**Kick-off: two-wheeled robot car with gripper**

A school-equipment supplier wants a small programmable robot car for its class sets. It sells the car with or without the gripping unit, and teachers do the repairs. We plan 150 a year.

What it must do:
- Follow a line of 19 mm black tape on a smooth table or mat.
- Measure the distance to obstacles up to 1 m ahead.
- Pick up a 40 mm table-tennis ball or foam cube, up to 20 g, and raise it at least 60 mm.
- Drive at 0.15 m/s or more, and climb a 1 in 10 ramp with its load.
- Talk to a tablet by Wi-Fi and Bluetooth across a 10 m classroom.

Limits:
- It stows in a tray compartment 180 x 120 x 70 mm, with the jaws in any position.
- It weighs at most 240 g without load, so that a full class set can be carried.
- It runs for one hour on a charge at a mean 2.5 W, on a 5 V system.
- It charges and takes programs over USB-C from school laptops. Programming must be possible with the drives dead, and one control must cut power to all drives.
- It is used indoors and stored at up to 45 °C.

Service: the gripping unit must come off, and the battery must be changed, with a screwdriver and no soldering.

Cost: aim for a works cost of €90. Tooling has to pay for itself within the first year.

We are a small mechatronics firm. We have a mill, a lathe, filament and resin printers, a laser cutter and an assembly bench. Moulders, sheet-metal shops, foundries, turned-parts makers and circuit-board houses are within easy reach.

## Design

**1. What the classroom asks of the drives**

I size the drives at the limits: 240 g of robot and 20 g of load, 2.55 N in all.
- Ramp: slope 0.10 plus an assumed rolling drag of 0.05 gives 0.38 N. On a 21.5 mm wheel radius, shared by two wheels, that is 4.1 mN·m each.
- Lift: 20 g at 98 mm needs 0.019 N·m. The gripper itself, about 26 g counted at 47 mm, adds 0.012. Together that is 0.031 N·m.
- Grip: 20 g weighs 0.20 N, held by friction on two faces.

**2. The circuit board is the chassis**

A printed tub with a board inside would add a large piece, some 15 g and height. A 1.6 mm FR4 board is stiff enough alone. With the full 2.55 N midway between axle and front support, 52 mm apart, the moment is 33 N·mm. Across the row of holes at x = 10, about 45 mm of width remains, so the stress is under 2 MPa and the sag about 0.02 mm.

The board is 58 mm wide between the wheels, 99 mm across the nose and 91 mm long. A 12 mm ball caster carries the front.

**3. Small gearmotors, in line across the board**

The common large plastic gearmotors weigh about 30 g each. Two would add 40 g and break the mass limit. N20 motors with 100:1 gearboxes weigh 10 g, and two fit end to end across the car, with their gearboxes reaching into the wheels.
- Each gives 15 mN·m rated and 60 stalled, against the 4.1 needed.
- At that load they turn at about 93 of their 100 rpm, which is 0.21 m/s on 43 mm wheels.
- The tyre's middle lies only 3 mm outside the gearbox face, so the plain bushes see little bending.

A printed bracket straps each can down. It also catches the motor at both ends, because wheels are pressed on and pulled off along the shaft.

**4. The battery sits above the motors**

Four AA cells weigh about 108 g and would take the robot to some 290 g. One 22 g lithium pouch of 3.7 V and 1.0 Ah holds 3.7 Wh. At an assumed 85 % through the converter, that is 1.25 h at 2.5 W.

The pouch lies on a second board, the deck, on 12 mm standoffs. The brackets are 11.5 mm high, so 0.5 mm remains. The deck is to carry fuse, charger and a 5 V, 3 A converter, which aren't in the model yet. All four drives starting together, with the electronics, take 2.3 A.

The slide switch carries only the gate line of a power transistor, which cuts the cell from the converter. The controller also takes power from USB-C, so it can be programmed with the switch off.

**5. An arm that reaches round the distance sensor**

An arm pivoted ahead of the ultrasonic sensor would leave its servo in the sensor's view for good. So the lift axis lies behind the sensor's face. A hood covers sensor and lift servo, and a U-shaped yoke straddles the hood. Raised to 45°, it leaves the sensor a free view.

From 8° down to 45° up, the jaw tips rise 98 x (sin 45° + sin 8°) = 83 mm. The servo gives 0.08 N·m rated and 0.16 stalled, against 0.031.

All lift torque enters the left arm. At stall, 160 N·mm on about 55 mm³, where the horn's hub opening cuts the arm, gives 3 MPa. The right arm turns on a shoulder screw. Its 4.2 mm bore on a 3.96 mm shoulder lets the yoke line up with the servo.

The robot must not tip forward over the caster:
- Ahead of the caster: 26 g x 29 mm + 20 g x 80 mm = 2,350 g·mm.
- Behind it, wheels, motors and cell alone give 4,000 g·mm.

**6. One servo closes both fingers**

A servo for each finger would add cost, and 9 g ahead of the caster. Instead, toothed sectors of module 1 couple the fingers. Their pivots are 22 mm apart, which leaves 3.2 mm of plastic between the servo notch and the second pivot's insert.

The controller stops closing at 0.25 A, about 0.06 N·m. Each tip, 51 mm from its pivot, then presses with 0.06 / 2 / 0.051 = 0.6 N. Holding 20 g needs a friction coefficient of 0.17 on a cube, but about 0.25 on a ball with the arm at 45°, since the slanting jaws push it back. At stall a tooth carries 0.08 / 0.011 = 7.3 N, about 5.5 MPa on a 4 mm face, and twice that if the follower alone is blocked.

On a 40 mm object each jaw stands about 6 to 10° from straight ahead, closing in towards the tip. With the arm fully down, the tips' walls span about 10 to 20 mm above the floor.

**7. Printing, because of the cost aim**

Six shapes are plastic: bracket, rear cover, hood, yoke and two fingers. At an assumed €3,000 a mould, tooling is €18,000, or €120 on each of the first 150 robots. That exceeds the whole works cost, so they are filament printed. PETG keeps more margin at 45 °C than PLA.

Printing shapes the pieces:
- Fingers lie flat and solid, so teeth and jaws bend along the layers.
- The yoke prints on its flat top, for the same reason.
- The hood lies on its left side, so the arched roof rises as an upright wall.
- Pivot bores are drilled after printing, and the follower's is reamed to 4 H7.
- The head's two M3 screws and both pivot screws run in brass inserts. The cover's three screws cut their threads in the plastic, so they must be started by hand at each cell change.

The board house makes both boards. The two foam tapes under the cell are laser cut.

**8. Bought parts**

- Two N20 gearmotors, two 43 x 19 wheels with 3 mm D bore, and a ball caster.
- Two 9 g servos with single-arm horns, and an HC-SR04 ultrasonic module.
- Two CNY70 line sensors. On 5 mm spacers their faces stand 3.9 mm above the floor. They are 24.6 mm apart, either side of the 19 mm tape.
- The cell with protection circuit and thermistor, brass standoffs, shoulder screws, inserts, and M2, M3 and 2 mm tapping screws.

**9. Leads, one of them across a moving joint**

- The grip servo's lead runs along the yoke's right arm and makes a free loop at the lift axis.
- The lift servo's lead leaves by a slot in the hood's right wall. Both plug onto one header.
- Each motor has two short leads to its own socket.
- The cell plug has two 3 A contacts for each pole.

**10. Order of assembly**

1. Solder sockets, switch and line sensors to the main board, and screw on the caster.
2. Lay in the motors, set the brackets on by their pegs, screw them down and plug in the leads.
3. Fit the standoffs. Lower the deck over the brackets' posts, which guide it before its pins meet the socket.
4. Stick on pad, mat and cell. Plug in the cell, then screw the cover on from below through the main board.
5. Plug in the ultrasonic module.
6. Build the gripper on the yoke: insert, servo, horn, driven finger, then the follower, meshed evenly.
7. Melt the three inserts into the hood, then hang the yoke on its right pivot. Fit the lift servo and its horn.
8. Lower this head over the sensor, fasten it with two M3 screws, plug in both servos and press on the wheels.

**11. Service**

The head comes off with two screws and two plugs. To change the cell, take the head off, then undo three cover screws through 4.4 mm holes in the main board. Unplug the cell; a pull on the mat's tab then frees it.

**12. Check against the brief**

- Tray 180 x 120 x 70: missed with the arm raised. With the arm level, jaws open or shut, the robot fits: at most 160 long, 105 wide and 59 high. So the arm is levelled before stowing. That falls short of "any position": jaw tips that reach 20 mm above the floor when down stand at 80 mm after 60 mm of lift. Question to the buyer: may the arm have to be levelled first?
- Mass 240 g: not shown yet. My budget was 190 g, but the drawn pieces add up to about 207 g. That leaves 33 g for the small electronic parts and leads, which must be added up; to be weighed.
- Raising 60 mm: met, 83 mm at the tips and about 66 mm for a ball held midway along the jaws.
- 20 g payload and 40 mm objects: torque and opening met, with 88 mm between the open tips; friction on smooth balls to be tested, and the jaws lined with rubber if it falls short of 0.25.
- 0.15 m/s: met, 0.21 m/s on the ramp, or about 0.17 if the motors reach their 100 rpm only at their nominal 6 V.
- Ramp: motor torque met. Tyre grip is to be tested, since the load takes weight off the wheels; what they still carry must be worked out first.
- One hour at 2.5 W on 5 V: met by calculation, 1.25 h.
- Line following: to be tested, once the CNY70's signal at 3.9 mm is worked out; it is strongest within 1 mm.
- Distance to 1 m: missed with the arm level, since the gripper stands in the sensor's view. The control program therefore holds the arm at 45° whenever it measures, which leaves the last stretch to an object to be driven blind. To be tested with it raised. The buyer must say whether that will do.
- Radio over 10 m: to be tested, with a radio module that the model still lacks. The sensor ahead of the antenna weakens it forwards.
- USB-C charging, programming with drives dead, one cut-off: planned in the circuit, which isn't drawn here; to be tested.
- Gripper removal and cell change: met, with five screws and a fresh foam mat for the cell.
- 45 °C storage: to be tested. PETG softens only near 80 °C, but may creep under the bracket screws; cell and electronics must stand the heat too.
- Tooling paid back in the first year: met, since no piece needs a mould.
- €90: not costed; parts, printing and assembly must be added up before release. Printing without moulds, one servo for both fingers and the board as chassis serve it.

Trade-offs I accept:
- The servos hold the load under power, with no brake or mechanical stops.
- Gear backlash of 0.25 mm lets the follower's tip move about 1.2 mm, and its pivot rocks about half a degree.
- The caster housing clears the floor by 3.2 mm, so the car needs smooth ground.
- With a nearly flat cell, all drives starting at once would draw an estimated 4.9 A if the converter reaches 92 %, just under the fuse's 5 A trip, and more than 5 A at the 85 % assumed above. The controller therefore starts the wheels first and then each servo in turn, whatever a pupil's program asks, at the cost of a short delay. Even with both wheels stalled (0.6 A), one servo starting (0.65 A), the other holding (at most 0.25 A) and 0.4 A for the electronics, that is 1.9 A at 5 V, or about 4.2 A from the cell at 85 %. The fuse is sure to hold only 2.6 A, so this stays open: its trip time must be worked out against the longest stall, or the drives' current limited. A fuse that holds 4.2 A would trip too late for the cell, which gives 5 A lasting. This needs a test.

design.py (build123d, millimetres) builds the pieces and their assembly, and ends with product, the parts list, where each made piece names the folder of its shop programs. Its other words: bodies: what moves as one, the first standing still; joins: how the copies of a body hold; joints: a tree, each at 0 in the pose drawn; holds_by: the pair that keeps a setting, or hand, or load; stops: copies that meet at the end of a range; couples: gears, screws, belts and cables; rolls: how it runs on the floor; cables: drawn only; order: each copy with the way it comes from, and how far; show: about six seconds of the product at work; slack: loose by nature, but captive; along: threaded on before the wire is fixed; yearly: how many are made in a year; spec: the ratings, loads, sizes and flows of such a product; drives: what moves each axis; tools: tool points with their payload. Part 1 of 2:

FILE: design.py
"""With gripper. x points forward, y to the left, z up; the origin lies on the floor under the axle."""
from math import acos, cos, degrees, radians, sin, sqrt, tan

from build123d import *

SIDES = (1, -1)  # left, right
PITCH = 2.54  # pin headers

# Screws
M2_CLEAR, M3_CLEAR = 2.2, 3.2  # in the boards
PRINT_CLEAR, PILOT = 2.4, 1.6  # in plastics, for 2 mm screws
M2_LENGTH, M2_LONG, M3_LENGTH = 6, 10, 6
TIP_TAPPING, SHORT_TAPPING, TAPPING_LENGTH, LONG_TAPPING = 4, 6, 7, 8  # grip horn's tip; lift horn; flanges and cover; grip spline
NUT_FLATS, NUT_T = 4, 1.6  # ISO 4032 M2
INSERT_D, INSERT_L, INSERT_HOLE = 4, 4, 5.5  # M3 heat-set insert
COLLAR_D, COLLAR_T, COLLAR_SEAT_D = 5.5, 0.5, 5.8  # flange of the pivots' inserts
SHOULDER_D, SHOULDER_L, PIVOT_HEAD_D, PIVOT_HEAD_T = 3.96, 5, 6, 1.5  # pivot screws
LIFT_BORE, FOLLOWER_BORE = 4.2, 4  # on the shoulders: the yoke lines up with its servo, the follower is reamed H7
LEAD_IN, PEG_D, PEG_L = 0.3, 1.9, 1.4  # chamfer at each mouth and end; pegs that stand in the main board

# Wheels
WHEEL_R, TYRE_W, TRACK = 21.5, 19, 79
TYRE_SHOULDER_R, TYRE_OPENING_R, TYRE_LIP = 20.5, 14.5, 3
GROOVES, GROOVE_W, GROOVE_DEPTH, GROOVE_WAVE, GROOVE_ROOT_R = 20, 1.5, 1.2, 0.9, 17.5
RIM_R, RIM_WALL, DISH_R, DISH_DEPTH = 15.5, 1.8, 11, 0.6
HUB_BOSS_D, HUB_BOSS_IN, HUB_BOSS_OUT, HUB_GRIP = 7.6, -2.1, 7, 0.04
AXLE_Z = WHEEL_R

# N20 gearmotor
MOTOR_W, MOTOR_H, GEARBOX_L, CAN_L, CAP_L = 12, 10, 9, 15, 1.2
SHAFT_D, SHAFT_FLAT, SHAFT_L, BUSH_D, BUSH_L = 3, 2.5, 9.3, 3.9, 0.6
GEAR_PLATE_T, MIDDLE_PLATE = 0.8, 5.2
TERMINAL_X, TERMINAL_L = 3.5, 1.5
MOTOR_FACE_Y = 36.5
TERMINAL_Y = MOTOR_FACE_Y - GEARBOX_L - CAN_L - TERMINAL_L

# Motor bracket
BRACKET_L, BRACKET_WALL, BRACKET_PLAY, BRACKET_DRAW = 10, 1.5, 0.15, 0.2
EAR_X, EAR_END, EAR_T, PEG_OFFSET = 10.2, 13.8, 4, 3.6
STRAP_R, SADDLE_Z, END_PLAY = 2, 8, 0.3
CAGE_END_T, CAGE_SLOT_W, CAGE_WINDOW_TOP, RAIL_END, RAIL_T = 3, 8.4, 9, 9.5, 2.5
POST_Y, POST_D, POST_HOLE, POST_RISE, POST_POINT = 24.4, 3, 3.4, 7, 0.8  # guides the deck and the rear cover
BRACKET_Y = MOTOR_FACE_Y - GEARBOX_L - BRACKET_L / 2
BRACKET_HOLES = [(x * EAR_X, s * BRACKET_Y) for s in SIDES for x in SIDES]
BRACKET_PEGS = [(x * EAR_X, s * (BRACKET_Y + PEG_OFFSET)) for s in SIDES for x in SIDES]
POSTS = [(0, s * POST_Y) for s in SIDES]

# Main board
BOARD_T = 1.6
BOARD_TOP = AXLE_Z - MOTOR_H / 2
BOARD_Z = BOARD_TOP - BOARD_T
TAIL_X, WAIST_HALF = -22, 29
WING_X, WING_HALF, WING_FRONT, NOSE_X = 27.6, 49.5, 48.3, 69.4
BOARD_CORNER_R, WAIST_R = 2, 3.5
HEADER_HOLE = 1
SERVO_HEADER_AT, SENSOR_SOCKET_AT, SPARE_PADS_AT = (32.6, -45), (43.4, 0), (35.2, -35.3)
DECK_SOCKET_AT = (6.5, 0)
SOCKET_H, HEADER_H, PIN_W, PIN_L, PIN_TAIL = 8.5, 2.5, 0.64, 6, 2.6
SERVO_PLUG_H = 14  # JR plug
MOTOR_SOCKETS = [(-11, s * 6.6) for s in SIDES]
ZH_PITCH, ZH_HOLE, ZH_SOCKET, ZH_PLUG_H = 1.5, 0.7, (4.5, 3.5, 4.5), 6  # JST ZH
SWITCH_AT, SWITCH_BODY, SWITCH_PITCH, SWITCH_HOLE = (-18.5, 0), (6.6, 13, 7), 4.7, 1.5
KNOB_W, KNOB_L, KNOB_TRAVEL = 4, 4.5, 4
USB_AT, USB_SHELL, USB_WALL, USB_DEPTH, USB_TONGUE = (-18.8, 22.5), (7.35, 8.94, 3.16), 0.3, 6.2, (4.5, 6.7, 0.7)  # USB Type-C receptacle
REMOTE_AT, REMOTE_BODY, REMOTE_LIFT, LENS_R = (-16.6, -21.3), (3.9, 6, 7), 1.5, 2.3  # infrared receiver
PLUG_GRIP = 0.03  # of the contacts in plugs and sockets
DRIVER_HOLE = 4.4  # under each cover screw
ANTENNA_X, ANTENNA_WINDOW, ANTENNA_WINDOW_R = 36.5, (7, 20), 1.5  # no laminate under the radio's antenna

# CNY70 line sensors, on spacers that bring them to 4 mm from the floor
LINE_SENSORS = [(63.8, s * 12.3) for s in SIDES]
LINE_BODY, LINE_PITCH, LINE_LEAD_D, LINE_HOLE, LINE_TAIL = (7, 7, 6), (2.8, 2.54), 0.5, 0.8, 0.8
SPACER_D, SPACER_BORE, SPACER_L = 7, 4.5, 5

# Caster
CASTER_X, CASTER_HOLE_Y, BALL_D, CUP_D, CUP_Z = 52.2, 8.2, 12, 15.4, 3.2
CASTER_LUG_D, CASTER_LUG_H = 5.2, 5.5
CASTER_HOLES = [(CASTER_X, s * CASTER_HOLE_Y) for s in SIDES]

# Deck, cell and rear cover
STANDOFF_D, STANDOFF_L = 4, 12
STANDOFFS = [(x * 10, s * 13) for s in SIDES for x in SIDES]
DECK_X, DECK_L, DECK_W, DECK_R = 2, 45, 57.4, 3
DECK_Z = BOARD_TOP + STANDOFF_L
DECK_TOP = DECK_Z + BOARD_T
COVER_H, COVER_ROUND, COVER_WALL = 15, 7, 2
COVER_BOSS_D, COVER_PILOT_DEPTH, POST_BOSS_D = 5, 6.5, 6.6
REAR_COVER_SCREW = (-15.8, -10.5)
COVER_SCREWS = [*[(16.4, s * POST_Y) for s in SIDES], REAR_COVER_SCREW]
CELL = (30, 40, 9)  # 904030 pouch cell
FOAM_R, PAD_T, MAT_T, PULL_TAB = 2, 2, 1, (5, 10)  # tape under the cell
PAD_WINDOW, PAD_WINDOW_R, PAD_HOLE = (7.6, 5), 1, 5
CELL_SOCKET_AT, EH_WAYS, EH_PITCH, EH_HOLE, EH_SOCKET, EH_PLUG_H = (19.7, 0), 5, 2.5, 0.95, (15, 3.8, 6), 8.1  # JST EH

# HC-SR04 ultrasonic module
SONAR_X, SONAR_Z, SONAR_BOARD = 47, 33.8, (1.4, 45, 20)
SONAR_CAN_D, SONAR_CAN_L, SONAR_CAN_Y, SONAR_MESH_D = 16, 12, 13, 13

# 9 g micro servo: its origin lies on the shaft, in the seating face of the flange
SERVO_L, SERVO_W, SERVO_BACK, SERVO_FRONT = 22.5, 12.2, 19.3, 4.1
FLANGE_L, FLANGE_T, FLANGE_PITCH = 32.3, 2.5, 27.8
TOWER_H, IDLER_X, IDLER_D = 4, 6.2, 5.4
SPLINE_D, SPLINE_L, SPLINE_TEETH, SPLINE_BORE = 4.8, 3.3, 20, 5.5
SERVO_PLAY = 0.35
SERVO_MID = (SERVO_L - SERVO_W) / 2
FLANGE_HOLES = [SERVO_MID + s * FLANGE_PITCH / 2 for s in SIDES]
SPLINE_END = SERVO_FRONT + TOWER_H + SPLINE_L

# Servo horns
HORN_HUB_D, HORN_SOCKET, HORN_WEB, HORN_H, HORN_T = 6.8, 2.8, 1, 4.6, 1.5
HORN_ROOT_W, HORN_TIP_W, HORN_PLAY, HORN_RECESS_D, HORN_HOLE = 5.6, 4.4, 0.2, 4.4, 1
LIFT_HORN_L, GRIP_HORN_L = 14, 8.8  # shaft to the hole at the tip
HORN_FACE = SPLINE_END - HORN_SOCKET + HORN_H

# Hood
LIFT_X, LIFT_Z = 33.5, 33.4
HOOD_HALF, HOOD_INNER, HOOD_FRONT, HOOD_WALL, HOOD_EDGE = 29.2, 24, 57.7, 2.5, 0.8
ROOF_TOP, ROOF_R, ROOF_T, CHEEK_DEPTH, TAIL_ANGLE, TAIL_R = 58.8, 36, 3, 7.6, 39, 2.5
COLUMN_X, COLUMN_Y, COLUMN_R, FOOT_H = 53, 26.9, 4.7, 6.5
COLUMN_BLEND, PIVOT_BOSS_D, PIVOT_BLEND, NOTCH_R = 1.5, 9.6, 2.5, 1.5
ARCH_Y, ARCH_Z, ARCH_R = 14, 36.4, 9.2
LEFT_WALL_X, LEFT_WALL_Z, SKIRT_Z = 28.5, 21.8, 18
RIGHT_WALL_X, RIGHT_SKIRT_Z, RIGHT_WALL_Y, RIGHT_WALL_STEP = 31, 21, 21.5, 44
SLOT_Z, SLOT_END, SLOT_W, ACCESS_D = 47.6, 47, 6.4, 5.4
HOOD_SCREWS = [(COLUMN_X, s * COLUMN_Y) for s in SIDES]
HOOD_PEGS, TOE_D = [(49.2, s * 23.2) for s in SIDES], 3.4

# Yoke: its origin lies on the lift axis
YOKE_HALF, YOKE_T, YOKE_H, YOKE_REACH, YOKE_CHAMFER = 37.4, 3.5, 10, 39.9, 9
YOKE_PLAY, FORK_LEAD_IN = 0.5, 0.6
HORN_PAD_L, HORN_PAD_RISE, HORN_PAD_EDGE, RECESS_W, RECESS_DEPTH = 15.5, 2, 0.9, 7.2, 2.2
GRIP_X, GRIP_Y = 47.3, -1.2  # middle between the finger pivots
BLOCK_W, BLOCK_HALF, SPARE_HOLE_D, PIVOT_VENT_D = 10, 20, 6, 1.6
FLANGE_PILOT_DEPTH, FOLLOWER_INSERT_HOLE, COLLAR_PROUD = 5.3, 4.5, 0.2
HORN_BOSS_D, HORN_BOSS_H = 5, 2.7  # inside the left arm
PIVOT_SEAT_Y = YOKE_HALF + YOKE_PLAY - SHOULDER_L

# Fingers: the origin lies on the pivot, in the underside; drawn as the left one, open
MODULE, TEETH, PRESSURE_ANGLE, BACKLASH = 1, 22, 20, 0.25
SECTOR_TEETH, FIRST_TOOTH = 9, 11.5
PITCH_R = MODULE * TEETH / 2
ROOT_R = PITCH_R - 1.25 * MODULE
FINGER_T, FINGER_H, FINGER_WALL, FINGER_WEB = 4, 10, 2, 5.6
NECK_AT, NECK_BORE_R, NECK_PLATE_R = (6, 18.2), 2.9, 8.3
JAW_AT, JAW_ANGLE, JAW_L, TIP_W, TIP_T = (8.5, 19.2), 24.5, 33.4, 3.8, 1.7
BAR_W, BAR_ANGLE, LEG_ANGLE, ELBOW_R = 2.3, 5, 78, 8.5
THROAT_ANGLE, NECK_END_ANGLE, WINDOW_R, FINGER_EDGE = 26, -68, 0.6, 0.4
SLIT_END = 11
GRIP_HORN_ANGLE, FINGER_BOSS_D, FINGER_PLAY = 48, 11.4, 0.1
YOKE_TOP, YOKE_BOTTOM = LIFT_Z + YOKE_H / 2, LIFT_Z - YOKE_H / 2
FINGER_Z = YOKE_BOTTOM - COLLAR_PROUD - SHOULDER_L + FINGER_PLAY
FINGER_X = LIFT_X + GRIP_X
DRIVEN_Y, FOLLOWER_Y = GRIP_Y - PITCH_R, GRIP_Y + PITCH_R
LIFT_RANGE, GRIP_RANGE = [-8, 45], [-8, 52]

ON_BASE = (Align.CENTER, Align.CENTER, Align.MIN)
UNDER_TOP = (Align.CENTER, Align.CENTER, Align.MAX)
ABOVE, BELOW, AHEAD, LEFT, RIGHT = [0, 0, 1], [0, 0, -1], [1, 0, 0], [0, 1, 0], [0, -1, 0]


def polar(r, angle, at=(0, 0)):
    return at[0] + r * cos(radians(angle)), at[1] + r * sin(radians(angle))


def pin_grid(columns, rows, at=(0, 0), pitch=PITCH):
    return [(at[0] + (i - (columns - 1) / 2) * pitch, at[1] + (k - (rows - 1) / 2) * pitch) for i in range(columns) for k in range(rows)]


def side_plane(y):
    """Sketch plane at y whose axes are x and z; it extrudes toward -y."""
    return Plane.XZ.offset(-y)


def block(xs, ys, zs, mode=Mode.ADD):
    with Locations((min(xs), min(ys), min(zs))):
        Box(abs(xs[1] - xs[0]), abs(ys[1] - ys[0]), abs(zs[1] - zs[0]), align=Align.MIN, mode=mode)


def rods(spots, d, z0, z1, mode=Mode.ADD):
    """Upright cylinders from z0 to z1."""
    with Locations(*[(x, y, min(z0, z1)) for x, y in spots]):
        Cylinder(d / 2, abs(z1 - z0), align=ON_BASE, mode=mode)


def cross_rods(spots, d, y0, y1, mode=Mode.ADD):
    """Cylinders along y from y0 to y1, at places (x, z)."""
    with Locations(*[(x, (y0 + y1) / 2, z) for x, z in spots]):
        Cylinder(d / 2, abs(y1 - y0), rotation=(90, 0, 0), mode=mode)


def pins(spots, z0, z1, w=PIN_W, mode=Mode.ADD):
    with Locations(*[(x, y, z0) for x, y in spots]):
        Box(w, w, z1 - z0, align=ON_BASE, mode=mode)


def bores(mouths, way, d, depth):
    """Holes with a lead-in, from the places (x, y, z) along way."""
    with Locations(*[Plane(at, z_dir=way) for at in mouths]):
        Cylinder(d / 2, depth, align=ON_BASE, mode=Mode.SUBTRACT)
        Cone(d / 2 + LEAD_IN, d / 2, LEAD_IN, align=ON_BASE, mode=Mode.SUBTRACT)


def pegs(roots, way, d, length, point=LEAD_IN):
    """Pegs with a chamfered end, from the places (x, y, z) along way."""
    with Locations(*[Plane(at, z_dir=way) for at in roots]):
        Cylinder(d / 2, length - point, align=ON_BASE)
        with Locations((0, 0, length)):
            Cone(d / 2, d / 2 - point, point, align=UNDER_TOP)


def collar_seat(face, way, sunk, depth):
    """The hole for a flanged insert; its flange stops on a step that lies sunk under the face."""
    mouth = Plane(face, z_dir=way)
    with Locations(mouth):
        Cylinder(COLLAR_SEAT_D / 2, sunk, align=ON_BASE, mode=Mode.SUBTRACT)
    bores([mouth.offset(sunk).origin], way, INSERT_D, depth - sunk)


def blend_ring(root, way, d, r):
    """The hollow blend of radius r round the root of a boss."""
    with BuildPart() as ring:
        with BuildSketch(Plane.XZ):
            Rectangle(d / 2 + r, r, align=Align.MIN)
            with Locations((d / 2 + r, r)):
                Circle(r, mode=Mode.SUBTRACT)
        revolve(axis=Axis.Z)
    return Plane(root, z_dir=way) * ring.part


# ---------------------------------------------------------------- made pieces

def board_outline():
    left = [(TAIL_X, WAIST_HALF), (WING_X, WAIST_HALF), (WING_X, WING_HALF), (WING_FRONT, WING_HALF), (NOSE_X, WING_HALF - NOSE_X + WING_FRONT)]
    with BuildSketch() as outline:
        Polygon(*[(x, -y) for x, y in left], *left[::-1], align=None)
        waist = [v for v in outline.vertices() if abs(v.X - WING_X) < 0.01 and abs(v.Y) < WING_HALF - 1]
        corners = [v for v in outline.vertices() if v not in waist]
        fillet(waist, WAIST_R)
        fillet(corners, BOARD_CORNER_R)
    return outline.sketch


def deck_outline():
    with BuildSketch() as outline:
        with Locations((DECK_X, 0)):
            RectangleRounded(DECK_L, DECK_W, DECK_R)
    return outline.sketch


def spare_pads():
    return [spot for s in SIDES for spot in pin_grid(1, 4, (SPARE_PADS_AT[0] + s * PITCH, SPARE_PADS_AT[1]))]


def line_pins(at=(0, 0)):
    return [(at[0] + i * LINE_PITCH[0] / 2, at[1] + k * LINE_PITCH[1] / 2) for i in SIDES for k in SIDES]


def antenna_window():
    with BuildSketch() as window:
        with Locations((ANTENNA_X, 0)):
            RectangleRounded(*ANTENNA_WINDOW, ANTENNA_WINDOW_R)
    return window.sketch


def make_main_board():
    with BuildPart() as board:
        extrude(board_outline(), BOARD_T)
        extrude(antenna_window(), BOARD_T, mode=Mode.SUBTRACT)
        headers = pin_grid(3, 2, SERVO_HEADER_AT) + pin_grid(1, 4, SENSOR_SOCKET_AT) + pin_grid(3, 2, DECK_SOCKET_AT) + pin_grid(1, 3, REMOTE_AT) + spare_pads()
        for spots, d in ((BRACKET_HOLES + STANDOFFS + CASTER_HOLES + BRACKET_PEGS + HOOD_PEGS, M2_CLEAR), (HOOD_SCREWS, M3_CLEAR), (COVER_SCREWS, DRIVER_HOLE),
                         (headers, HEADER_HOLE), (pin_grid(1, 3, SWITCH_AT, SWITCH_PITCH), SWITCH_HOLE), ([p for at in LINE_SENSORS for p in line_pins(at)], LINE_HOLE),
                         ([p for at in MOTOR_SOCKETS for p in pin_grid(2, 1, at, ZH_PITCH)], ZH_HOLE)):
            rods(spots, d, 0, BOARD_T, Mode.SUBTRACT)
    return board.part


def make_deck_board():
    with BuildPart() as deck:
        extrude(deck_outline(), BOARD_T)
        for spots, d in ((STANDOFFS + COVER_SCREWS, M2_CLEAR), (POSTS, POST_HOLE), (pin_grid(3, 2, DECK_SOCKET_AT), HEADER_HOLE), (pin_grid(1, EH_WAYS, CELL_SOCKET_AT, EH_PITCH), EH_HOLE)):
            rods(spots, d, 0, BOARD_T, Mode.SUBTRACT)
    return deck.part


def make_cell_pad():
    """Double-sided foam tape, higher than the screw heads and pin tails that stand in its windows"""
    with BuildPart() as pad:
        with BuildSketch() as outline:
            with Locations((DECK_X, 0)):
                RectangleRounded(*CELL[:2], FOAM_R)
            with Locations(DECK_SOCKET_AT):
                RectangleRounded(*PAD_WINDOW, PAD_WINDOW_R, mode=Mode.SUBTRACT)
            with Locations(*STANDOFFS):
                Circle(PAD_HOLE / 2, mode=Mode.SUBTRACT)
            with Locations(*[at for at in STANDOFFS if at[0] < 0]):
                Rectangle(PAD_HOLE, PAD_HOLE, align=(Align.MAX, Align.CENTER), mode=Mode.SUBTRACT)
            fillet(outline.vertices().group_by(Axis.X)[0].sort_by(Axis.Y)[1:-1], PAD_WINDOW_R)
        extrude(amount=PAD_T)
    return pad.part


def make_cell_mat():
    """Stretch-release foam tape that closes the windows under the pouch; a pull on its tab, which keeps its liners, frees the cell"""
    with BuildPart() as mat:
        with BuildSketch():
            with Locations((DECK_X, 0)):
                RectangleRounded(*CELL[:2], FOAM_R)
            with Locations((DECK_X - CELL[0] / 2, 0)):
                RectangleRounded(2 * PULL_TAB[0], PULL_TAB[1], FOAM_R)
        extrude(amount=MAT_T)
    return mat.part


def cover_form(inset):
    """The cover's outside, or the room inside it: both top roundings meet in a mitre at the corners."""
    length, width, height, r = DECK_L - 2 * inset, DECK_W - 2 * inset, COVER_H - inset, COVER_ROUND - inset
    with BuildPart() as form:
        with BuildSketch():
            with Locations((DECK_X, 0)):
                RectangleRounded(length, width, DECK_R - inset)
        extrude(amount=height)
        for plane, span in ((Plane.XZ.shift_origin((DECK_X, 0, 0)), length), (Plane.YZ, width)):
            with BuildSketch(plane):
                RectangleRounded(span, 2 * height, r)
            extrude(amount=DECK_W, both=True, mode=Mode.INTERSECT)
    return form.part


def make_rear_cover():
    with BuildPart() as room:
        add(cover_form(COVER_WALL))
        with BuildSketch():  # bosses that run out of the walls
            for spots, d in ((COVER_SCREWS, COVER_BOSS_D), (POSTS, POST_BOSS_D)):
                for x, y in spots:
                    wall = (-DECK_L / 2, y) if (x, y) == REAR_COVER_SCREW else (x, y / POST_Y * DECK_W / 2)
                    SlotCenterPoint(wall, (x, y), d)
        extrude(amount=COVER_H, mode=Mode.SUBTRACT)
    with BuildPart() as cover:
        add(cover_form(0))
        add(room.part, mode=Mode.SUBTRACT)
        bores([(*at, 0) for at in COVER_SCREWS], ABOVE, PILOT, COVER_PILOT_DEPTH)
        bores([(*at, 0) for at in POSTS], ABOVE, POST_HOLE, COVER_PILOT_DEPTH)
    return cover.part


def can_section(play=0):
    """The N20 can: round, with two flats."""
    with BuildSketch() as section:
        Circle(MOTOR_W / 2 + play)
        Rectangle(2 * MOTOR_W, MOTOR_H, mode=Mode.INTERSECT)
    return section.sketch


def make_motor_bracket():
    """A strap over the can, and at +y an open cage round the gearbox; its ears stand clear of the board, so that the screws draw it onto the motor."""
    half, top = MOTOR_W / 2 + BRACKET_PLAY, MOTOR_H + BRACKET_WALL
    hook, gearbox = BRACKET_L / 2 - CAN_L - END_PLAY, BRACKET_L / 2
    stop = gearbox + GEARBOX_L + END_PLAY
    end = stop + CAGE_END_T
    ears = [(s * EAR_X, 0) for s in SIDES]
    with BuildPart() as bracket:
        with BuildSketch(side_plane(end)) as section:
            with Locations((0, BRACKET_DRAW)):
                Rectangle(2 * (half + BRACKET_WALL), top - BRACKET_DRAW, align=(Align.CENTER, Align.MIN))
            fillet(section.vertices().group_by(Axis.Y)[-1], STRAP_R)
        extrude(amount=end - hook + BRACKET_WALL)
        # inboard, a saddle hooks over the can's end cap and takes the push when a wheel is pressed on
        block((-EAR_END, EAR_END), (-gearbox, hook - BRACKET_WALL), (0, SADDLE_Z), Mode.SUBTRACT)
        block((-EAR_END, EAR_END), (-gearbox, gearbox), (BRACKET_DRAW, BRACKET_DRAW + EAR_T))
        # outboard, the cage's end wall stands before the gearbox and takes the pull when a wheel is drawn off; roof and rails tie it to the strap
        rail = [(EAR_END, gearbox), (RAIL_END, gearbox + EAR_END - RAIL_END), (RAIL_END, end)]
        with BuildSketch(Plane.XY.offset(BRACKET_DRAW)):
            Polygon(*rail, *[(-x, y) for x, y in rail[::-1]], align=None)
        extrude(amount=RAIL_T)
        block((-EAR_END, EAR_END), (gearbox, stop), (BRACKET_DRAW + RAIL_T, CAGE_WINDOW_TOP), Mode.SUBTRACT)
        block((-half, half), (gearbox, stop), (0, MOTOR_H + BRACKET_PLAY), Mode.SUBTRACT)
        with BuildSketch(side_plane(end)):
            SlotCenterPoint((0, 0), (0, MOTOR_H / 2), CAGE_SLOT_W)
        extrude(amount=CAGE_END_T, mode=Mode.SUBTRACT)
        # the can's seat, and the channel's lead-in
        with BuildSketch(side_plane(gearbox)):
            with Locations((0, MOTOR_H / 2)):
                add(can_section(BRACKET_PLAY))
                Rectangle(2 * half, MOTOR_H, align=(Align.CENTER, Align.MAX))
        extrude(amount=gearbox - hook, mode=Mode.SUBTRACT)
        mouth = [e for e in bracket.edges().group_by(Axis.Z)[0] if abs(abs(e.center().X) - half) < 0.01 or abs(e.center().Y - stop) < 0.01]
        chamfer(mouth, LEAD_IN)
        rods(ears, PRINT_CLEAR, 0, EAR_T + BRACKET_DRAW, Mode.SUBTRACT)
        for lead, depth, taper in ((0, NUT_T, 0), (LEAD_IN, LEAD_IN, 45)):
            with BuildSketch(Plane.XY.offset(BRACKET_DRAW + EAR_T)):
                with Locations(*ears):
                    RegularPolygon(NUT_FLATS / 2 + BRACKET_PLAY + lead, 6, major_radius=False, rotation=30)
            extrude(amount=depth, dir=BELOW, taper=taper, mode=Mode.SUBTRACT)
        # two pegs set it on the main board; the post enters the deck before the header's pins meet their socket, and then sets the cover
        pegs([(x, PEG_OFFSET, BRACKET_DRAW) for x, _ in ears], BELOW, PEG_D, BRACKET_DRAW + PEG_L)
        pegs([(0, POST_Y - BRACKET_Y, top)], ABOVE, POST_D, STANDOFF_L + POST_RISE - top, POST_POINT)
    return bracket.part


def make_hood():
    centre = (LIFT_X, ROOF_TOP - ROOF_R)
    cheek_r = ROOF_R - CHEEK_DEPTH
    tail = [polar(r, 90 + TAIL_ANGLE, centre) for r in (ROOF_R, cheek_r)]
    brow = (HOOD_FRONT, centre[1] + sqrt(ROOF_R ** 2 - (HOOD_FRONT - LIFT_X) ** 2))
    window = (LIFT_Z - SERVO_W / 2 - SERVO_PLAY, LIFT_Z - SERVO_W / 2 + SERVO_L + SERVO_PLAY)
    window_x = LIFT_X + SERVO_W / 2 + SERVO_PLAY
    cheek_end = (LIFT_X - sqrt(cheek_r ** 2 - (window[1] - centre[1]) ** 2), window[1])
    upper_screw, lower_screw = (LIFT_Z + h for h in FLANGE_HOLES)
    with BuildPart() as room:  # for sensor and servo; the right wall is thicker behind the sensor
        with BuildSketch(Plane.XZ):
            with Locations(centre):
                Circle(ROOF_R - ROOF_T)
            Rectangle(2 * (HOOD_FRONT - HOOD_WALL), 2 * ROOF_TOP, mode=Mode.INTERSECT)
        extrude(amount=HOOD_INNER, both=True)
        block((0, RIGHT_WALL_STEP), (-HOOD_HALF, -RIGHT_WALL_Y), (0, ROOF_TOP), Mode.SUBTRACT)
    with BuildPart() as root:  # the pivot boss's blend, as far as the wall reaches
        add(blend_ring((LIFT_X, -HOOD_HALF, LIFT_Z), RIGHT, PIVOT_BOSS_D, PIVOT_BLEND))
        block((RIGHT_WALL_X, COLUMN_X), (0, -YOKE_HALF), (YOKE_BOTTOM, ROOF_TOP), Mode.INTERSECT)
    with BuildPart() as hood:
        # plan: flat sides, which blend into a round column at each front corner
        with BuildSketch(Plane.XY.offset(BOARD_TOP)) as plan:
            Rectangle(2 * COLUMN_X, 2 * HOOD_HALF)
            Rectangle(2 * HOOD_FRONT, 2 * COLUMN_Y)
            with Locations(*HOOD_SCREWS):
                Circle(COLUMN_R)
            fillet([v for v in plan.vertices() if abs(abs(v.Y) - HOOD_HALF) < 0.01 and v.X > 0], COLUMN_BLEND)
        extrude(amount=ROOF_TOP)
        # side view: the arched roof runs out in a tail over the rear cover; its edge is rounded all the way
        with BuildSketch(Plane.XZ) as side:
            with BuildLine():
                ThreePointArc(brow, (LIFT_X, ROOF_TOP), tail[0])
                Line(*tail)
                RadiusArc(tail[1], cheek_end, cheek_r)
                Polyline(cheek_end, (cheek_end[0], BOARD_TOP), (HOOD_FRONT, BOARD_TOP), brow)
            make_face()
            fillet(side.vertices().sort_by(Axis.X)[:2], TAIL_R)
        extrude(amount=2 * HOOD_HALF, both=True, mode=Mode.INTERSECT)
        fillet([e for e in hood.edges() if e.center().Z > ARCH_Z and (e.center().X > COLUMN_X or abs(e.center().Y) > COLUMN_Y)], HOOD_EDGE)
        add(room.part, mode=Mode.SUBTRACT)
        # arches for the two cans, open below
        with BuildSketch(Plane.YZ.offset(COLUMN_X)):
            with Locations(*[(s * ARCH_Y, ARCH_Z) for s in SIDES]):
                Circle(ARCH_R)
            Rectangle(2 * (ARCH_Y + ARCH_R), 2 * ARCH_Z)
        extrude(amount=2 * COLUMN_R, mode=Mode.SUBTRACT)
        # left wall: window for the lift servo, with a lead-in on the inside, and the sloping skirt
        with BuildSketch(side_plane(COLUMN_Y + COLUMN_R)):
            Polygon((cheek_end[0], BOARD_TOP), (COLUMN_X - COLUMN_R, BOARD_TOP), (COLUMN_X - COLUMN_R, SKIRT_Z), (LEFT_WALL_X, LEFT_WALL_Z), (LEFT_WALL_X, window[0]),
                    (window_x, window[0]), (window_x, window[1]), cheek_end, align=None)
        extrude(amount=COLUMN_Y + COLUMN_R - HOOD_INNER, mode=Mode.SUBTRACT)
        with BuildSketch(side_plane(HOOD_INNER)):
            with Locations((window_x + LEAD_IN, sum(window) / 2)):
                Rectangle(2 * SERVO_W, window[1] - window[0] + 2 * LEAD_IN, align=(Align.MAX, Align.CENTER))
        extrude(amount=LEAD_IN, dir=LEFT, taper=45, mode=Mode.SUBTRACT)
        # the upper flange screw is driven from inside; the lower one from outside into a nut, since the servo's lead hangs across the way inside
        bores([(LIFT_X, HOOD_INNER, upper_screw)], LEFT, PILOT, HOOD_HALF - HOOD_INNER)
        bores([(LIFT_X, HOOD_HALF, lower_screw)], RIGHT, M2_CLEAR, HOOD_HALF - HOOD_INNER)
        # right wall: slot for the servo lead, and a notch through which the driver reaches the upper flange screw
        with BuildSketch(side_plane(-RIGHT_WALL_Y)) as right:
            with Locations(centre):
                Circle(cheek_r)
            Rectangle(2 * RIGHT_WALL_X, 2 * ROOF_TOP, mode=Mode.INTERSECT)
            SlotCenterPoint(((RIGHT_WALL_X + SLOT_END - SLOT_W / 2) / 2, SLOT_Z), (SLOT_END - SLOT_W / 2, SLOT_Z), SLOT_W)
            SlotCenterPoint((LIFT_X, (SLOT_Z + upper_screw) / 2), (LIFT_X, upper_screw), ACCESS_D)
            Polygon((LEFT_WALL_X - 1, BOARD_TOP), (COLUMN_X - COLUMN_R, BOARD_TOP), (COLUMN_X - COLUMN_R, RIGHT_SKIRT_Z), (LIFT_X + YOKE_H / 2, YOKE_BOTTOM), (LEFT_WALL_X - 1, YOKE_BOTTOM), align=None)
            fillet(right.vertices().sort_by_distance((LIFT_X + ACCESS_D / 2, SLOT_Z + SLOT_W / 2, 0))[0], NOTCH_R)
        extrude(amount=COLUMN_Y + COLUMN_R - RIGHT_WALL_Y, mode=Mode.SUBTRACT)
        # pivot boss for the yoke's right arm
        boss_face = YOKE_HALF - YOKE_T - YOKE_PLAY
        pegs([(LIFT_X, -RIGHT_WALL_Y, LIFT_Z)], RIGHT, PIVOT_BOSS_D, boss_face - RIGHT_WALL_Y, FORK_LEAD_IN)
        add(root.part)
        collar_seat((LIFT_X, -boss_face, LIFT_Z), LEFT, boss_face - PIVOT_SEAT_Y + COLLAR_T, boss_face - PIVOT_SEAT_Y + INSERT_HOLE)
        # below the sensor the columns are full round, to wall the inserts in, and each has a toe with a peg
        rods(HOOD_SCREWS, 2 * COLUMN_R, BOARD_TOP, BOARD_TOP + FOOT_H)
        rods(HOOD_PEGS, TOE_D, BOARD_TOP, BOARD_TOP + FOOT_H)
        pegs([(*at, BOARD_TOP) for at in HOOD_PEGS], BELOW, PEG_D, PEG_L)
        bores([(*at, BOARD_TOP) for at in HOOD_SCREWS], ABOVE, INSERT_D, INSERT_HOLE)
    return hood.part


def horn_arm(length, play=0):
    """A horn's tapered arm along +x."""
    with BuildSketch() as arm:
        Polygon((0, -HORN_ROOT_W / 2 - play), (length, -HORN_TIP_W / 2 - play), (length, HORN_TIP_W / 2 + play), (0, HORN_ROOT_W / 2 + play), align=None)
        with Locations((length, 0)):
            Circle(HORN_TIP_W / 2 + play)
    return arm.sketch


def horn_outline(length, play=0):
    """A single-arm horn along +x."""
    with BuildSketch() as outline:
        Circle(HORN_HUB_D / 2 + play)
        add(horn_arm(length, play))
    return outline.sketch


def make_yoke():
    top, inner = YOKE_H / 2, YOKE_HALF - YOKE_T
    inner_chamfer = YOKE_CHAMFER - YOKE_T * (2 - sqrt(2))
    pad_face, horn_seat = YOKE_HALF + HORN_PAD_RISE, HOOD_INNER + HORN_FACE - HORN_T
    notch = (GRIP_X - SERVO_W / 2 - SERVO_PLAY, DRIVEN_Y + SERVO_MID)
    left = [(0, YOKE_HALF), (YOKE_REACH - YOKE_CHAMFER, YOKE_HALF), (YOKE_REACH, YOKE_HALF - YOKE_CHAMFER)]
    left_inside = [(0, inner), (YOKE_REACH - YOKE_T - inner_chamfer, inner), (YOKE_REACH - YOKE_T, inner - inner_chamfer)]
    with BuildPart() as nose:  # the pad's blend into the arm
        add(blend_ring((HORN_PAD_L, YOKE_HALF, 0), LEFT, YOKE_H, HORN_PAD_EDGE))
        block((HORN_PAD_L, YOKE_REACH), (0, pad_face), (-top, top), Mode.INTERSECT)
    with BuildPart() as yoke:
        # the U and its front block
        with BuildSketch(Plane.XY.offset(-top)):
            Polygon(*[(x, -y) for x, y in left], *left[::-1], *left_inside, *[(x, -y) for x, y in left_inside[::-1]], align=None)
            with Locations((GRIP_X, GRIP_Y)):
                SlotCenterToCenter(2 * BLOCK_HALF, BLOCK_W, rotation=90)
                Rectangle(GRIP_X - YOKE_REACH + 1, 2 * BLOCK_HALF + 2, align=(Align.MAX, Align.CENTER))
            with Locations(notch):
                Rectangle(2 * SERVO_W, SERVO_L + 2 * SERVO_PLAY, align=(Align.MIN, Align.CENTER), mode=Mode.SUBTRACT)
        extrude(amount=YOKE_H)
        with BuildSketch(Plane.XY.offset(top)):
            with Locations((notch[0] - LEAD_IN, notch[1])):
                Rectangle(2 * SERVO_W, SERVO_L + 2 * (SERVO_PLAY + LEAD_IN), align=(Align.MIN, Align.CENTER))
        extrude(amount=LEAD_IN, dir=BELOW, taper=45, mode=Mode.SUBTRACT)
        for s in SIDES:
            cross_rods([(0, 0)], YOKE_H, s * inner, s * YOKE_HALF)
        # the fork's lead-in, where it comes down over the hood's boss
        with BuildSketch(Plane.YZ):
            with Locations((0, -top)):
                Trapezoid(2 * (inner + FORK_LEAD_IN), FORK_LEAD_IN, 45, align=(Align.CENTER, Align.MIN))
        extrude(amount=PIVOT_BOSS_D / 2, both=True, mode=Mode.SUBTRACT)
        # left arm: a raised pad with the horn's recess
        with BuildSketch(side_plane(pad_face)):
            SlotCenterPoint((HORN_PAD_L / 2, 0), (0, 0), YOKE_H)
        extrude(amount=HORN_PAD_RISE)
        fillet(yoke.edges().group_by(Axis.Y)[-1], HORN_PAD_EDGE)
        add(nose.part)
        with BuildSketch(side_plane(pad_face)):
            SlotCenterPoint((HORN_PAD_L / 2, 0), (0, 0), RECESS_W)
        extrude(amount=RECESS_DEPTH, mode=Mode.SUBTRACT)
        fillet(yoke.faces().sort_by(Axis.Y)[-1].inner_wires()[0].edges(), LEAD_IN)
        extrude(side_plane(pad_face) * horn_outline(LIFT_HORN_L, HORN_PLAY), pad_face - horn_seat, mode=Mode.SUBTRACT)
        loft([side_plane(pad_face - RECESS_DEPTH - LEAD_IN + lead) * horn_arm(LIFT_HORN_L, HORN_PLAY + lead) for lead in (0, LEAD_IN)], mode=Mode.SUBTRACT)
        cross_rods([(0, 0)], RECESS_W, inner, pad_face, Mode.SUBTRACT)
        block((0, RECESS_W / 2 + 2), (inner, pad_face), (-RECESS_W / 2, RECESS_W / 2), Mode.SUBTRACT)
        cross_rods([(LIFT_HORN_L, 0)], HORN_BOSS_D, inner - HORN_BOSS_H, inner)
        bores([(LIFT_HORN_L, horn_seat, 0)], RIGHT, PILOT, horn_seat - inner + HORN_BOSS_H)
        # right arm: plain pivot; the bore takes the screw's shoulder
        bores([(0, -YOKE_HALF, 0)], LEFT, LIFT_BORE, YOKE_T)
        # block: servo screws, follower pivot, spare hole
        bores([(GRIP_X, DRIVEN_Y + h, top) for h in FLANGE_HOLES], BELOW, PILOT, FLANGE_PILOT_DEPTH)
        collar_seat((GRIP_X, FOLLOWER_Y, -top), ABOVE, COLLAR_T - COLLAR_PROUD, FOLLOWER_INSERT_HOLE)
        rods([(GRIP_X, FOLLOWER_Y)], PIVOT_VENT_D, -top, top, Mode.SUBTRACT)
        rods([(GRIP_X, GRIP_Y + BLOCK_HALF)], SPARE_HOLE_D, -top, top, Mode.SUBTRACT)
    return yoke.part


def tooth_outline():
    """One involute tooth on +x."""
    base_r, tip_r = PITCH_R * cos(radians(PRESSURE_ANGLE)), PITCH_R + MODULE

    def involute(r):
        return degrees(tan(acos(base_r / r)) - acos(base_r / r))

    half = 90 / TEETH - degrees(BACKLASH / 4 / PITCH_R) + involute(PITCH_R)
    radii = [base_r + (tip_r - base_r) * k / 4 for k in range(5)]
    flanks = [[polar(r, s * (half - involute(r))) for r in radii] for s in SIDES]
    with BuildSketch() as tooth:
        with BuildLine():
            for flank in flanks:
                Spline(*flank)
            Line(flanks[0][-1], flanks[1][-1])
            Polyline(flanks[0][0], polar(ROOT_R - 0.5, half + 0.6), polar(ROOT_R - 0.5, -half - 0.6), flanks[1][0])
        make_face()
    return tooth.sketch


def finger_blank(first_tooth):
    """Toothed sector, open frame, C-shaped neck and gripping wall."""
    jaw = Location(JAW_AT, JAW_ANGLE)
    tip = polar(JAW_L, JAW_ANGLE, JAW_AT)
    heel = polar(TIP_W, JAW_ANGLE + 90, tip)

    def frame(inset):
        """The frame's rear leg, elbow and outer bar, inset from their outer edge."""
        leg = Axis((*polar(ROOT_R - inset, LEG_ANGLE + 90), 0), (*polar(1, LEG_ANGLE), 0))
        bar = Axis((*polar(inset, BAR_ANGLE - 90, heel), 0), (*polar(1, BAR_ANGLE), 0))
        elbow = leg.intersect(bar)
        return (leg.position.X, leg.position.Y), (elbow.X, elbow.Y), (bar.position.X, bar.position.Y)

    throat = polar(NECK_BORE_R + FINGER_WALL, NECK_END_ANGLE, NECK_AT)
    with BuildSketch() as window:
        root, elbow, end = frame(BAR_W)
        Polygon(polar(SLIT_END, LEG_ANGLE, root), NECK_AT, end, elbow, align=None)
        fillet(window.vertices().sort_by_distance((*elbow, 0))[0], ELBOW_R - BAR_W)
        with Locations(NECK_AT):
            Circle(NECK_PLATE_R, mode=Mode.SUBTRACT)
        with Locations(jaw):
            Rectangle(2 * JAW_L, 2 * FINGER_WEB, align=(Align.MIN, Align.CENTER), mode=Mode.SUBTRACT)
        corners = window.vertices().sort_by(Axis.Y)
        fillet([corners[0], corners[1], corners[-1]], WINDOW_R)
    with BuildSketch() as mouth:
        with Locations(NECK_AT):
            Circle(NECK_BORE_R)
        Polygon(NECK_AT, throat, polar(JAW_L, 0, throat), tip, polar(-1, JAW_ANGLE, JAW_AT), align=None)
    with BuildSketch() as wall:
        with Locations(NECK_AT):
            Circle(NECK_BORE_R + FINGER_WALL)
        with Locations(jaw):
            Rectangle(JAW_L, FINGER_WALL, align=Align.MIN)
            with Locations((JAW_L, 0)):
                Rectangle(TIP_T, TIP_W, align=(Align.MAX, Align.MIN))
        add(mouth.sketch, mode=Mode.SUBTRACT)
    with BuildPart() as finger:
        with BuildSketch() as plate:
            root, elbow, end = frame(0)
            Polygon(root, (0, 0), polar(ROOT_R, THROAT_ANGLE), throat, NECK_AT, JAW_AT, tip, end, elbow, align=None)
            fillet(plate.vertices().sort_by_distance((*elbow, 0))[0], ELBOW_R)
            Circle(ROOT_R)
            with PolarLocations(0, SECTOR_TEETH, first_tooth, -SECTOR_TEETH * 360 / TEETH):
                add(tooth_outline())
            add(window.sketch, mode=Mode.SUBTRACT)
            add(mouth.sketch, mode=Mode.SUBTRACT)
        extrude(amount=FINGER_T)
        extrude(wall.sketch, FINGER_H, dir=(0, 0, 1))
        upright = finger.edges().filter_by(Axis.Z)
        fillet([upright.sort_by_distance((*at, FINGER_H / 2))[0] for at in (tip, heel, JAW_AT, polar(NECK_BORE_R, NECK_END_ANGLE, NECK_AT))], FINGER_EDGE)
    return finger.part


def make_driven_finger():
    seat = YOKE_TOP - HORN_FACE - FINGER_Z
    with BuildPart() as finger:
        add(mirror(finger_blank(FIRST_TOOTH), Plane.XZ, mode=Mode.PRIVATE))
        # the horn's pocket has a lead-in, and runs out through the inner edge
        with BuildSketch(Plane.XY.offset(seat).rotated((0, 0, -GRIP_HORN_ANGLE))):
            add(horn_outline(GRIP_HORN_L, HORN_PLAY))
            with Locations((GRIP_HORN_L, 0)):
                Rectangle(2 * HORN_TIP_W, HORN_TIP_W + 2 * HORN_PLAY, align=(Align.MIN, Align.CENTER))
                Rectangle(HORN_TIP_W, 2 * HORN_T, GRIP_HORN_ANGLE, align=(Align.MIN, Align.CENTER))
        extrude(amount=FINGER_T - seat, mode=Mode.SUBTRACT)
        chamfer([e for e in finger.edges() if abs(e.center().Z - FINGER_T) < 0.01 and e.center().sub((0, 0, FINGER_T)).length < GRIP_HORN_L - 1], LEAD_IN)
        # a spigot in the horn's recess centres the teeth and lies under the screw's head
        pegs([(0, 0, seat)], ABOVE, HORN_RECESS_D - HORN_PLAY, HORN_H - HORN_SOCKET - HORN_WEB)
        bores([(0, 0, 0)], ABOVE, PRINT_CLEAR, FINGER_T)
        # the tip screw cuts its thread through finger and horn alike, and pins them without play
        bores([(*polar(GRIP_HORN_L, -GRIP_HORN_ANGLE), 0)], ABOVE, PILOT, seat)
    return finger.part


def make_follower_finger():
    """Its hub runs between the insert's flange and the screw's head, so that the shoulder alone sets the end play."""
    boss_top = SHOULDER_L - 2 * FINGER_PLAY
    with BuildPart() as finger:
        add(finger_blank(FIRST_TOOTH - 180 / TEETH))
        pegs([(0, 0, FINGER_T)], ABOVE, FINGER_BOSS_D, boss_top - FINGER_T, FINGER_EDGE)
        bores([(0, 0, 0)], ABOVE, FOLLOWER_BORE, boss_top)
    return finger.part


# ---------------------------------------------------------------- bought pieces

def d_section(under=0):
    with BuildSketch() as section:
        Circle((SHAFT_D - under) / 2)
        with Locations((SHAFT_FLAT - (SHAFT_D + under) / 2, 0)):
            Rectangle(SHAFT_D, SHAFT_D, align=(Align.MIN, Align.CENTER), mode=Mode.SUBTRACT)
    return section.sketch


def tyre_section(inset):
    """Crowned tread, and a channel inside that takes the rim."""
    half, lip = TYRE_W / 2 - inset / 2, TYRE_W / 2 - TYRE_LIP
    with BuildSketch(Plane.XZ) as section:
        with BuildLine():
            ThreePointArc((TYRE_SHOULDER_R - inset, -half), (WHEEL_R - inset, 0), (TYRE_SHOULDER_R - inset, half))
            Polyline((TYRE_SHOULDER_R - inset, half), (TYRE_OPENING_R, half), (TYRE_OPENING_R, lip), (RIM_R, lip), (RIM_R, -lip),
                     (TYRE_OPENING_R, -lip), (TYRE_OPENING_R, -half), (TYRE_SHOULDER_R - inset, -half))
        make_face()
        fillet(section.vertices().group_by(Axis.X)[-1], 1.4)
    return section.sketch


def make_tyre():
    half = TYRE_W / 2 + 0.5
    wave = [(-GROOVE_WAVE * w, half * z) for z, w in ((-1, 0.3), (-0.5, -1), (0, 0), (0.5, 1), (1, -0.3))]
    with BuildPart() as groove:
        with BuildSketch(Plane.YZ.offset(GROOVE_ROOT_R)):
            with BuildLine():
                flanks = [Spline(*[(y + s * GROOVE_W / 2, z) for y, z in wave]) for s in SIDES]
                for end in (0, 1):
                    Line(flanks[0] @ end, flanks[1] @ end)
            make_face()
        extrude(amount=WHEEL_R - GROOVE_ROOT_R + 1, dir=(1, 0, 0))
        revolve(tyre_section(GROOVE_DEPTH), Axis.Z, mode=Mode.SUBTRACT)
    with BuildPart() as tyre:
        revolve(tyre_section(0), Axis.Z)
        with PolarLocations(0, GROOVES, 180 / GROOVES):
            add(groove.part, mode=Mode.SUBTRACT)
    return tyre.part


def make_wheel_hub():
    half = TYRE_W / 2 - TYRE_LIP
    web = half - DISH_DEPTH
    with BuildPart() as hub:
        with BuildSketch(Plane.XZ):
            Polygon((0, HUB_BOSS_IN), (HUB_BOSS_D / 2, HUB_BOSS_IN), (HUB_BOSS_D / 2, web - RIM_WALL), (RIM_R - RIM_WALL, web - RIM_WALL), (RIM_R - RIM_WALL, -half),
                    (RIM_R, -half), (RIM_R, half), (DISH_R + DISH_DEPTH, half), (DISH_R, web), (HUB_BOSS_D / 2, web), (HUB_BOSS_D / 2 - 0.4, HUB_BOSS_OUT), (0, HUB_BOSS_OUT), align=None)
        revolve(axis=Axis.Z)
        with Locations((0, 0, web)):
            Torus(DISH_R - DISH_DEPTH, DISH_DEPTH / 2, mode=Mode.SUBTRACT)
        extrude(d_section(HUB_GRIP), TYRE_W, both=True, mode=Mode.SUBTRACT)
        block((SHAFT_D / 2 + 0.8, HUB_BOSS_D / 2 + 1.5), (-0.4, 0.4), (web - 0.5, HUB_BOSS_OUT), Mode.SUBTRACT)
    return hub.part


def make_motor_can():
    rear = -GEARBOX_L - CAN_L
    with BuildPart() as can:
        extrude(Plane.XY.offset(rear) * can_section(), CAN_L)
        rods([(0, 0)], 5, rear, rear - CAP_L)
        for s in SIDES:
            block((s * TERMINAL_X - 0.15, s * TERMINAL_X + 0.15), (-0.75, 0.75), (rear, rear - TERMINAL_L))
    return can.part


def make_motor_gearbox():
    with BuildPart() as gearbox:
        for z in (0, -MIDDLE_PLATE, GEAR_PLATE_T - GEARBOX_L):
            with BuildSketch(Plane.XY.offset(z)):
                RectangleRounded(MOTOR_W, MOTOR_H, 0.6)
            extrude(amount=-GEAR_PLATE_T)
        rods([(s * 4, s * 3) for s in SIDES], 2.4, 0, -GEARBOX_L)
        rods([(0, 0)], BUSH_D, 0, BUSH_L)
        rods([(s * 2.9, s * -2.2) for s in SIDES], 1, 0, -GEARBOX_L)
        for at, d, z0, z1 in (((2.9, -2.2), 2.2, -1, -3.4), ((2.9, -2.2), 5, -3.4, -4.1), ((-2.9, 2.2), 2.2, -3.2, -4.3), ((-2.9, 2.2), 5, -4.3, -5),
                              ((-2.9, 2.2), 5, -7, -7.7), ((2.9, -2.2), 2.4, -6.2, -7.9), ((0, 0), 2.2, -6.6, -8.4)):
            rods([at], d, z0, z1)
        rods([(0, 0)], SHAFT_D + 0.04, -GEAR_PLATE_T, BUSH_L, Mode.SUBTRACT)
        rods([(s * 4.5, 0) for s in SIDES], 1.6, -GEAR_PLATE_T, 0, Mode.SUBTRACT)
    return gearbox.part


def make_motor_shaft():
    with BuildPart() as shaft:
        extrude(d_section(), SHAFT_L)
        rods([(0, 0)], SHAFT_D, -GEAR_PLATE_T - 0.1, BUSH_L + 0.2)
        rods([(0, 0)], 4.9, -GEAR_PLATE_T - 0.1, -3)
        chamfer(shaft.edges().group_by(Axis.Z)[-1], 0.3)
    return shaft.part


def make_servo_case():
    with BuildPart() as case:
        with Locations((SERVO_MID, 0, -SERVO_BACK)):
            Box(SERVO_L, SERVO_W, SERVO_BACK + SERVO_FRONT, align=ON_BASE)
        with BuildSketch():
            with Locations((SERVO_MID, 0)):
                Rectangle(FLANGE_L, SERVO_W)
            with Locations(*[(h, 0) for h in FLANGE_HOLES]):
                Circle(M2_CLEAR / 2, mode=Mode.SUBTRACT)
            with Locations(*[(h + s * 1.5, 0) for h, s in zip(FLANGE_HOLES, SIDES)]):
                Rectangle(3, 1.1, mode=Mode.SUBTRACT)
        extrude(amount=-FLANGE_T)
        rods([(0, 0)], SERVO_W - 0.2, SERVO_FRONT, SERVO_FRONT + TOWER_H)
        rods([(IDLER_X, 0)], IDLER_D, SERVO_FRONT, SERVO_FRONT + TOWER_H)
        rods([(0, 0)], SPLINE_D + 0.06, 0, SERVO_FRONT + TOWER_H, Mode.SUBTRACT)
    return case.part


def spline_section():
    with BuildSketch() as section:
        Polygon(*[polar(SPLINE_D / 2 - 0.2 * (k % 2), k * 180 / SPLINE_TEETH) for k in range(2 * SPLINE_TEETH)], align=None)
    return section.sketch


def make_servo_output():
    with BuildPart() as output:
        rods([(0, 0)], SPLINE_D, 0, SPLINE_END - SPLINE_L)
        extrude(Plane.XY.offset(SPLINE_END) * spline_section(), -SPLINE_L)
        rods([(0, 0)], PILOT, SPLINE_END, SPLINE_END - SPLINE_BORE, Mode.SUBTRACT)
    return output.part

def servo_horn(length, tip_hole):
    """Drawn on the servo's origin."""
    with BuildPart() as horn:
        extrude(Plane.XY.offset(HORN_FACE) * horn_outline(length), -HORN_T)
        rods([(0, 0)], HORN_HUB_D, HORN_FACE - HORN_H, HORN_FACE)
        extrude(Plane.XY.offset(SPLINE_END) * spline_section(), -HORN_SOCKET, mode=Mode.SUBTRACT)
        rods([(0, 0)], M2_CLEAR, SPLINE_END, HORN_FACE, Mode.SUBTRACT)
        rods([(0, 0)], HORN_RECESS_D, SPLINE_END + HORN_WEB, HORN_FACE, Mode.SUBTRACT)
        rods([(length, 0)], tip_hole, HORN_FACE - HORN_T, HORN_FACE, Mode.SUBTRACT)
        rods([(length - 2.6 * k, 0) for k in range(1, int((length - 4.5) / 2.6) + 1)], HORN_HOLE, HORN_FACE - HORN_T, HORN_FACE, Mode.SUBTRACT)
    return horn.part


def make_lift_horn():
    return servo_horn(LIFT_HORN_L, M2_CLEAR)


def make_grip_horn():
    return servo_horn(GRIP_HORN_L, PILOT)


def make_sonar_board():
    """Its origin lies in the middle of the front face."""
    t, w, h = SONAR_BOARD
    pin_x, seat = SENSOR_SOCKET_AT[0] - SONAR_X, BOARD_TOP + SOCKET_H - SONAR_Z
    with BuildPart() as sonar:
        Box(t, w, h, align=(Align.MAX, Align.CENTER, Align.CENTER))
        with BuildSketch(Plane.YZ):
            with Locations(*[(s * (w / 2 - 1.8), s * (h / 2 - 1.8)) for s in SIDES]):
                Circle(0.9)
        extrude(amount=-t, mode=Mode.SUBTRACT)
        with BuildSketch(Plane.YZ):  # crystal
            with Locations((0, h / 2 - 2.6)):
                SlotOverall(10.4, 3.8)
        extrude(amount=3.5)
        for y in (-15, 0, 15):  # chips on the back
            block((-t, -t - 1.5), (y - 2, y + 2), (-3, 5.6))
        block((-t, pin_x - PITCH / 2), (-2 * PITCH, 2 * PITCH), (seat, seat + HEADER_H))
        pins(pin_grid(1, 4, (pin_x, 0)), seat - PIN_L, seat)
    return sonar.part


def make_sonar_can():
    with BuildPart() as can:
        rods([(0, 0)], SONAR_CAN_D, 0, SONAR_CAN_L)
        fillet(can.edges().group_by(Axis.Z)[-1], 0.7)
        rods([(0, 0)], SONAR_MESH_D, SONAR_CAN_L - 0.6, SONAR_CAN_L, Mode.SUBTRACT)
    return can.part


def make_sonar_mesh():
    with BuildPart() as mesh:
        rods([(0, 0)], SONAR_MESH_D, SONAR_CAN_L - 0.6, SONAR_CAN_L - 0.2)
    return mesh.part


def make_caster_housing():
    """Its origin is the ball's centre."""
    top = BOARD_Z - BALL_D / 2
    lugs = [(0, s * CASTER_HOLE_Y) for s in SIDES]
    with BuildPart() as housing:
        rods([(0, 0)], CUP_D, CUP_Z - BALL_D / 2, top)
        fillet(housing.edges().group_by(Axis.Z)[0], 1.8)
        rods(lugs, CASTER_LUG_D, top - CASTER_LUG_H, top)
        Sphere(BALL_D / 2 + 0.04, mode=Mode.SUBTRACT)
        rods(lugs, 2, top - CASTER_LUG_H, top, Mode.SUBTRACT)
    return housing.part


def make_caster_ball():
    with BuildPart() as ball:
        Sphere(BALL_D / 2)
    return ball.part


def make_switch_body():
    depth, width, height = SWITCH_BODY
    window = (KNOB_W + KNOB_TRAVEL) / 2
    with BuildPart() as body:
        Box(depth, width, height, align=ON_BASE)
        block((-depth / 2, -depth / 2 + 0.5), (-window, window), ((height - KNOB_W) / 2 - 0.05, (height + KNOB_W) / 2 + 0.05), Mode.SUBTRACT)
        block((-depth / 2 + 0.5, 0), (-window - 1, window + 1), ((height - KNOB_W) / 2 - 0.05, (height + KNOB_W) / 2 + 0.05), Mode.SUBTRACT)
        for s in SIDES:
            block((1.2, 2.2), (s * 2.8, s * 5), (height - 0.4, height), Mode.SUBTRACT)
        block((0, depth / 2), (-0.15, 0.15), (height - 0.3, height), Mode.SUBTRACT)  # seam of the folded frame
        pins(pin_grid(1, 3, pitch=SWITCH_PITCH), -PIN_TAIL, 0, 0.9)
    return body.part


def make_switch_knob():
    depth, _, height = SWITCH_BODY
    zs = ((height - KNOB_W) / 2, (height + KNOB_W) / 2)
    with BuildPart() as knob:
        block((-depth / 2 - KNOB_L, -0.05), (-KNOB_W / 2, KNOB_W / 2), zs)
        chamfer(knob.edges().group_by(Axis.X)[0], 0.4)
        block((-depth / 2 + 0.55, -0.05), (-KNOB_W / 2 - 0.9, KNOB_W / 2 + 0.9), zs)
    return knob.part


def usb_section(x, inset):
    _, width, height = USB_SHELL
    with BuildSketch(Plane((x, 0, height / 2), x_dir=(0, 1, 0), z_dir=(1, 0, 0))) as section:
        RectangleRounded(width - 2 * inset, height - 2 * inset, 1.4 - inset)
    return section.sketch


def make_usb_shell():
    length, _, height = USB_SHELL
    with BuildPart() as shell:
        extrude(usb_section(-length / 2, 0), length)
        extrude(usb_section(-length / 2, USB_WALL), length, mode=Mode.SUBTRACT)
        for s in SIDES:  # two dimples in the roof
            block((1, 1.7), (s * 1.2, s * 2.4), (height - USB_WALL / 2, height), Mode.SUBTRACT)
    return shell.part


def make_usb_tongue():
    length, _, height = USB_SHELL
    floor = USB_DEPTH - length / 2
    with BuildPart() as tongue:
        extrude(usb_section(floor, USB_WALL), length - USB_DEPTH)
        with Locations((floor, 0, height / 2)):
            Box(*USB_TONGUE, align=(Align.MAX, Align.CENTER, Align.CENTER))
    return tongue.part


def make_remote_receiver():
    depth, _, height = REMOTE_BODY
    with BuildPart() as receiver:
        with Locations((0, 0, REMOTE_LIFT)):
            Box(*REMOTE_BODY, align=ON_BASE)
        with Locations((0.6 - depth / 2, 0, REMOTE_LIFT + 0.6 * height)):
            Sphere(LENS_R)
        pins(pin_grid(1, 3), -PIN_TAIL, REMOTE_LIFT)
    return receiver.part


def make_line_sensor():
    """Its origin lies in the board's face, where the leads go in; it looks along +z."""
    face = SPACER_L + LINE_BODY[2]
    with BuildPart() as sensor:
        with Locations((0, 0, SPACER_L)):
            Box(*LINE_BODY, align=ON_BASE)
        rods(pin_grid(2, 1, pitch=LINE_PITCH[0]), 2.4, face - 0.4, face, Mode.SUBTRACT)
        rods(line_pins(), LINE_LEAD_D, -BOARD_T - LINE_TAIL, SPACER_L)
    return sensor.part


def make_line_spacer():
    with BuildPart() as spacer:
        rods([(0, 0)], SPACER_D, 0, SPACER_L)
        rods([(0, 0)], SPACER_BORE, 0, SPACER_L, Mode.SUBTRACT)
    return spacer.part


def make_pin_header():
    with BuildPart() as header:
        Box(3 * PITCH, 2 * PITCH, HEADER_H, align=ON_BASE)
        pins(pin_grid(3, 2), -PIN_TAIL, HEADER_H + PIN_L)
    return header.part
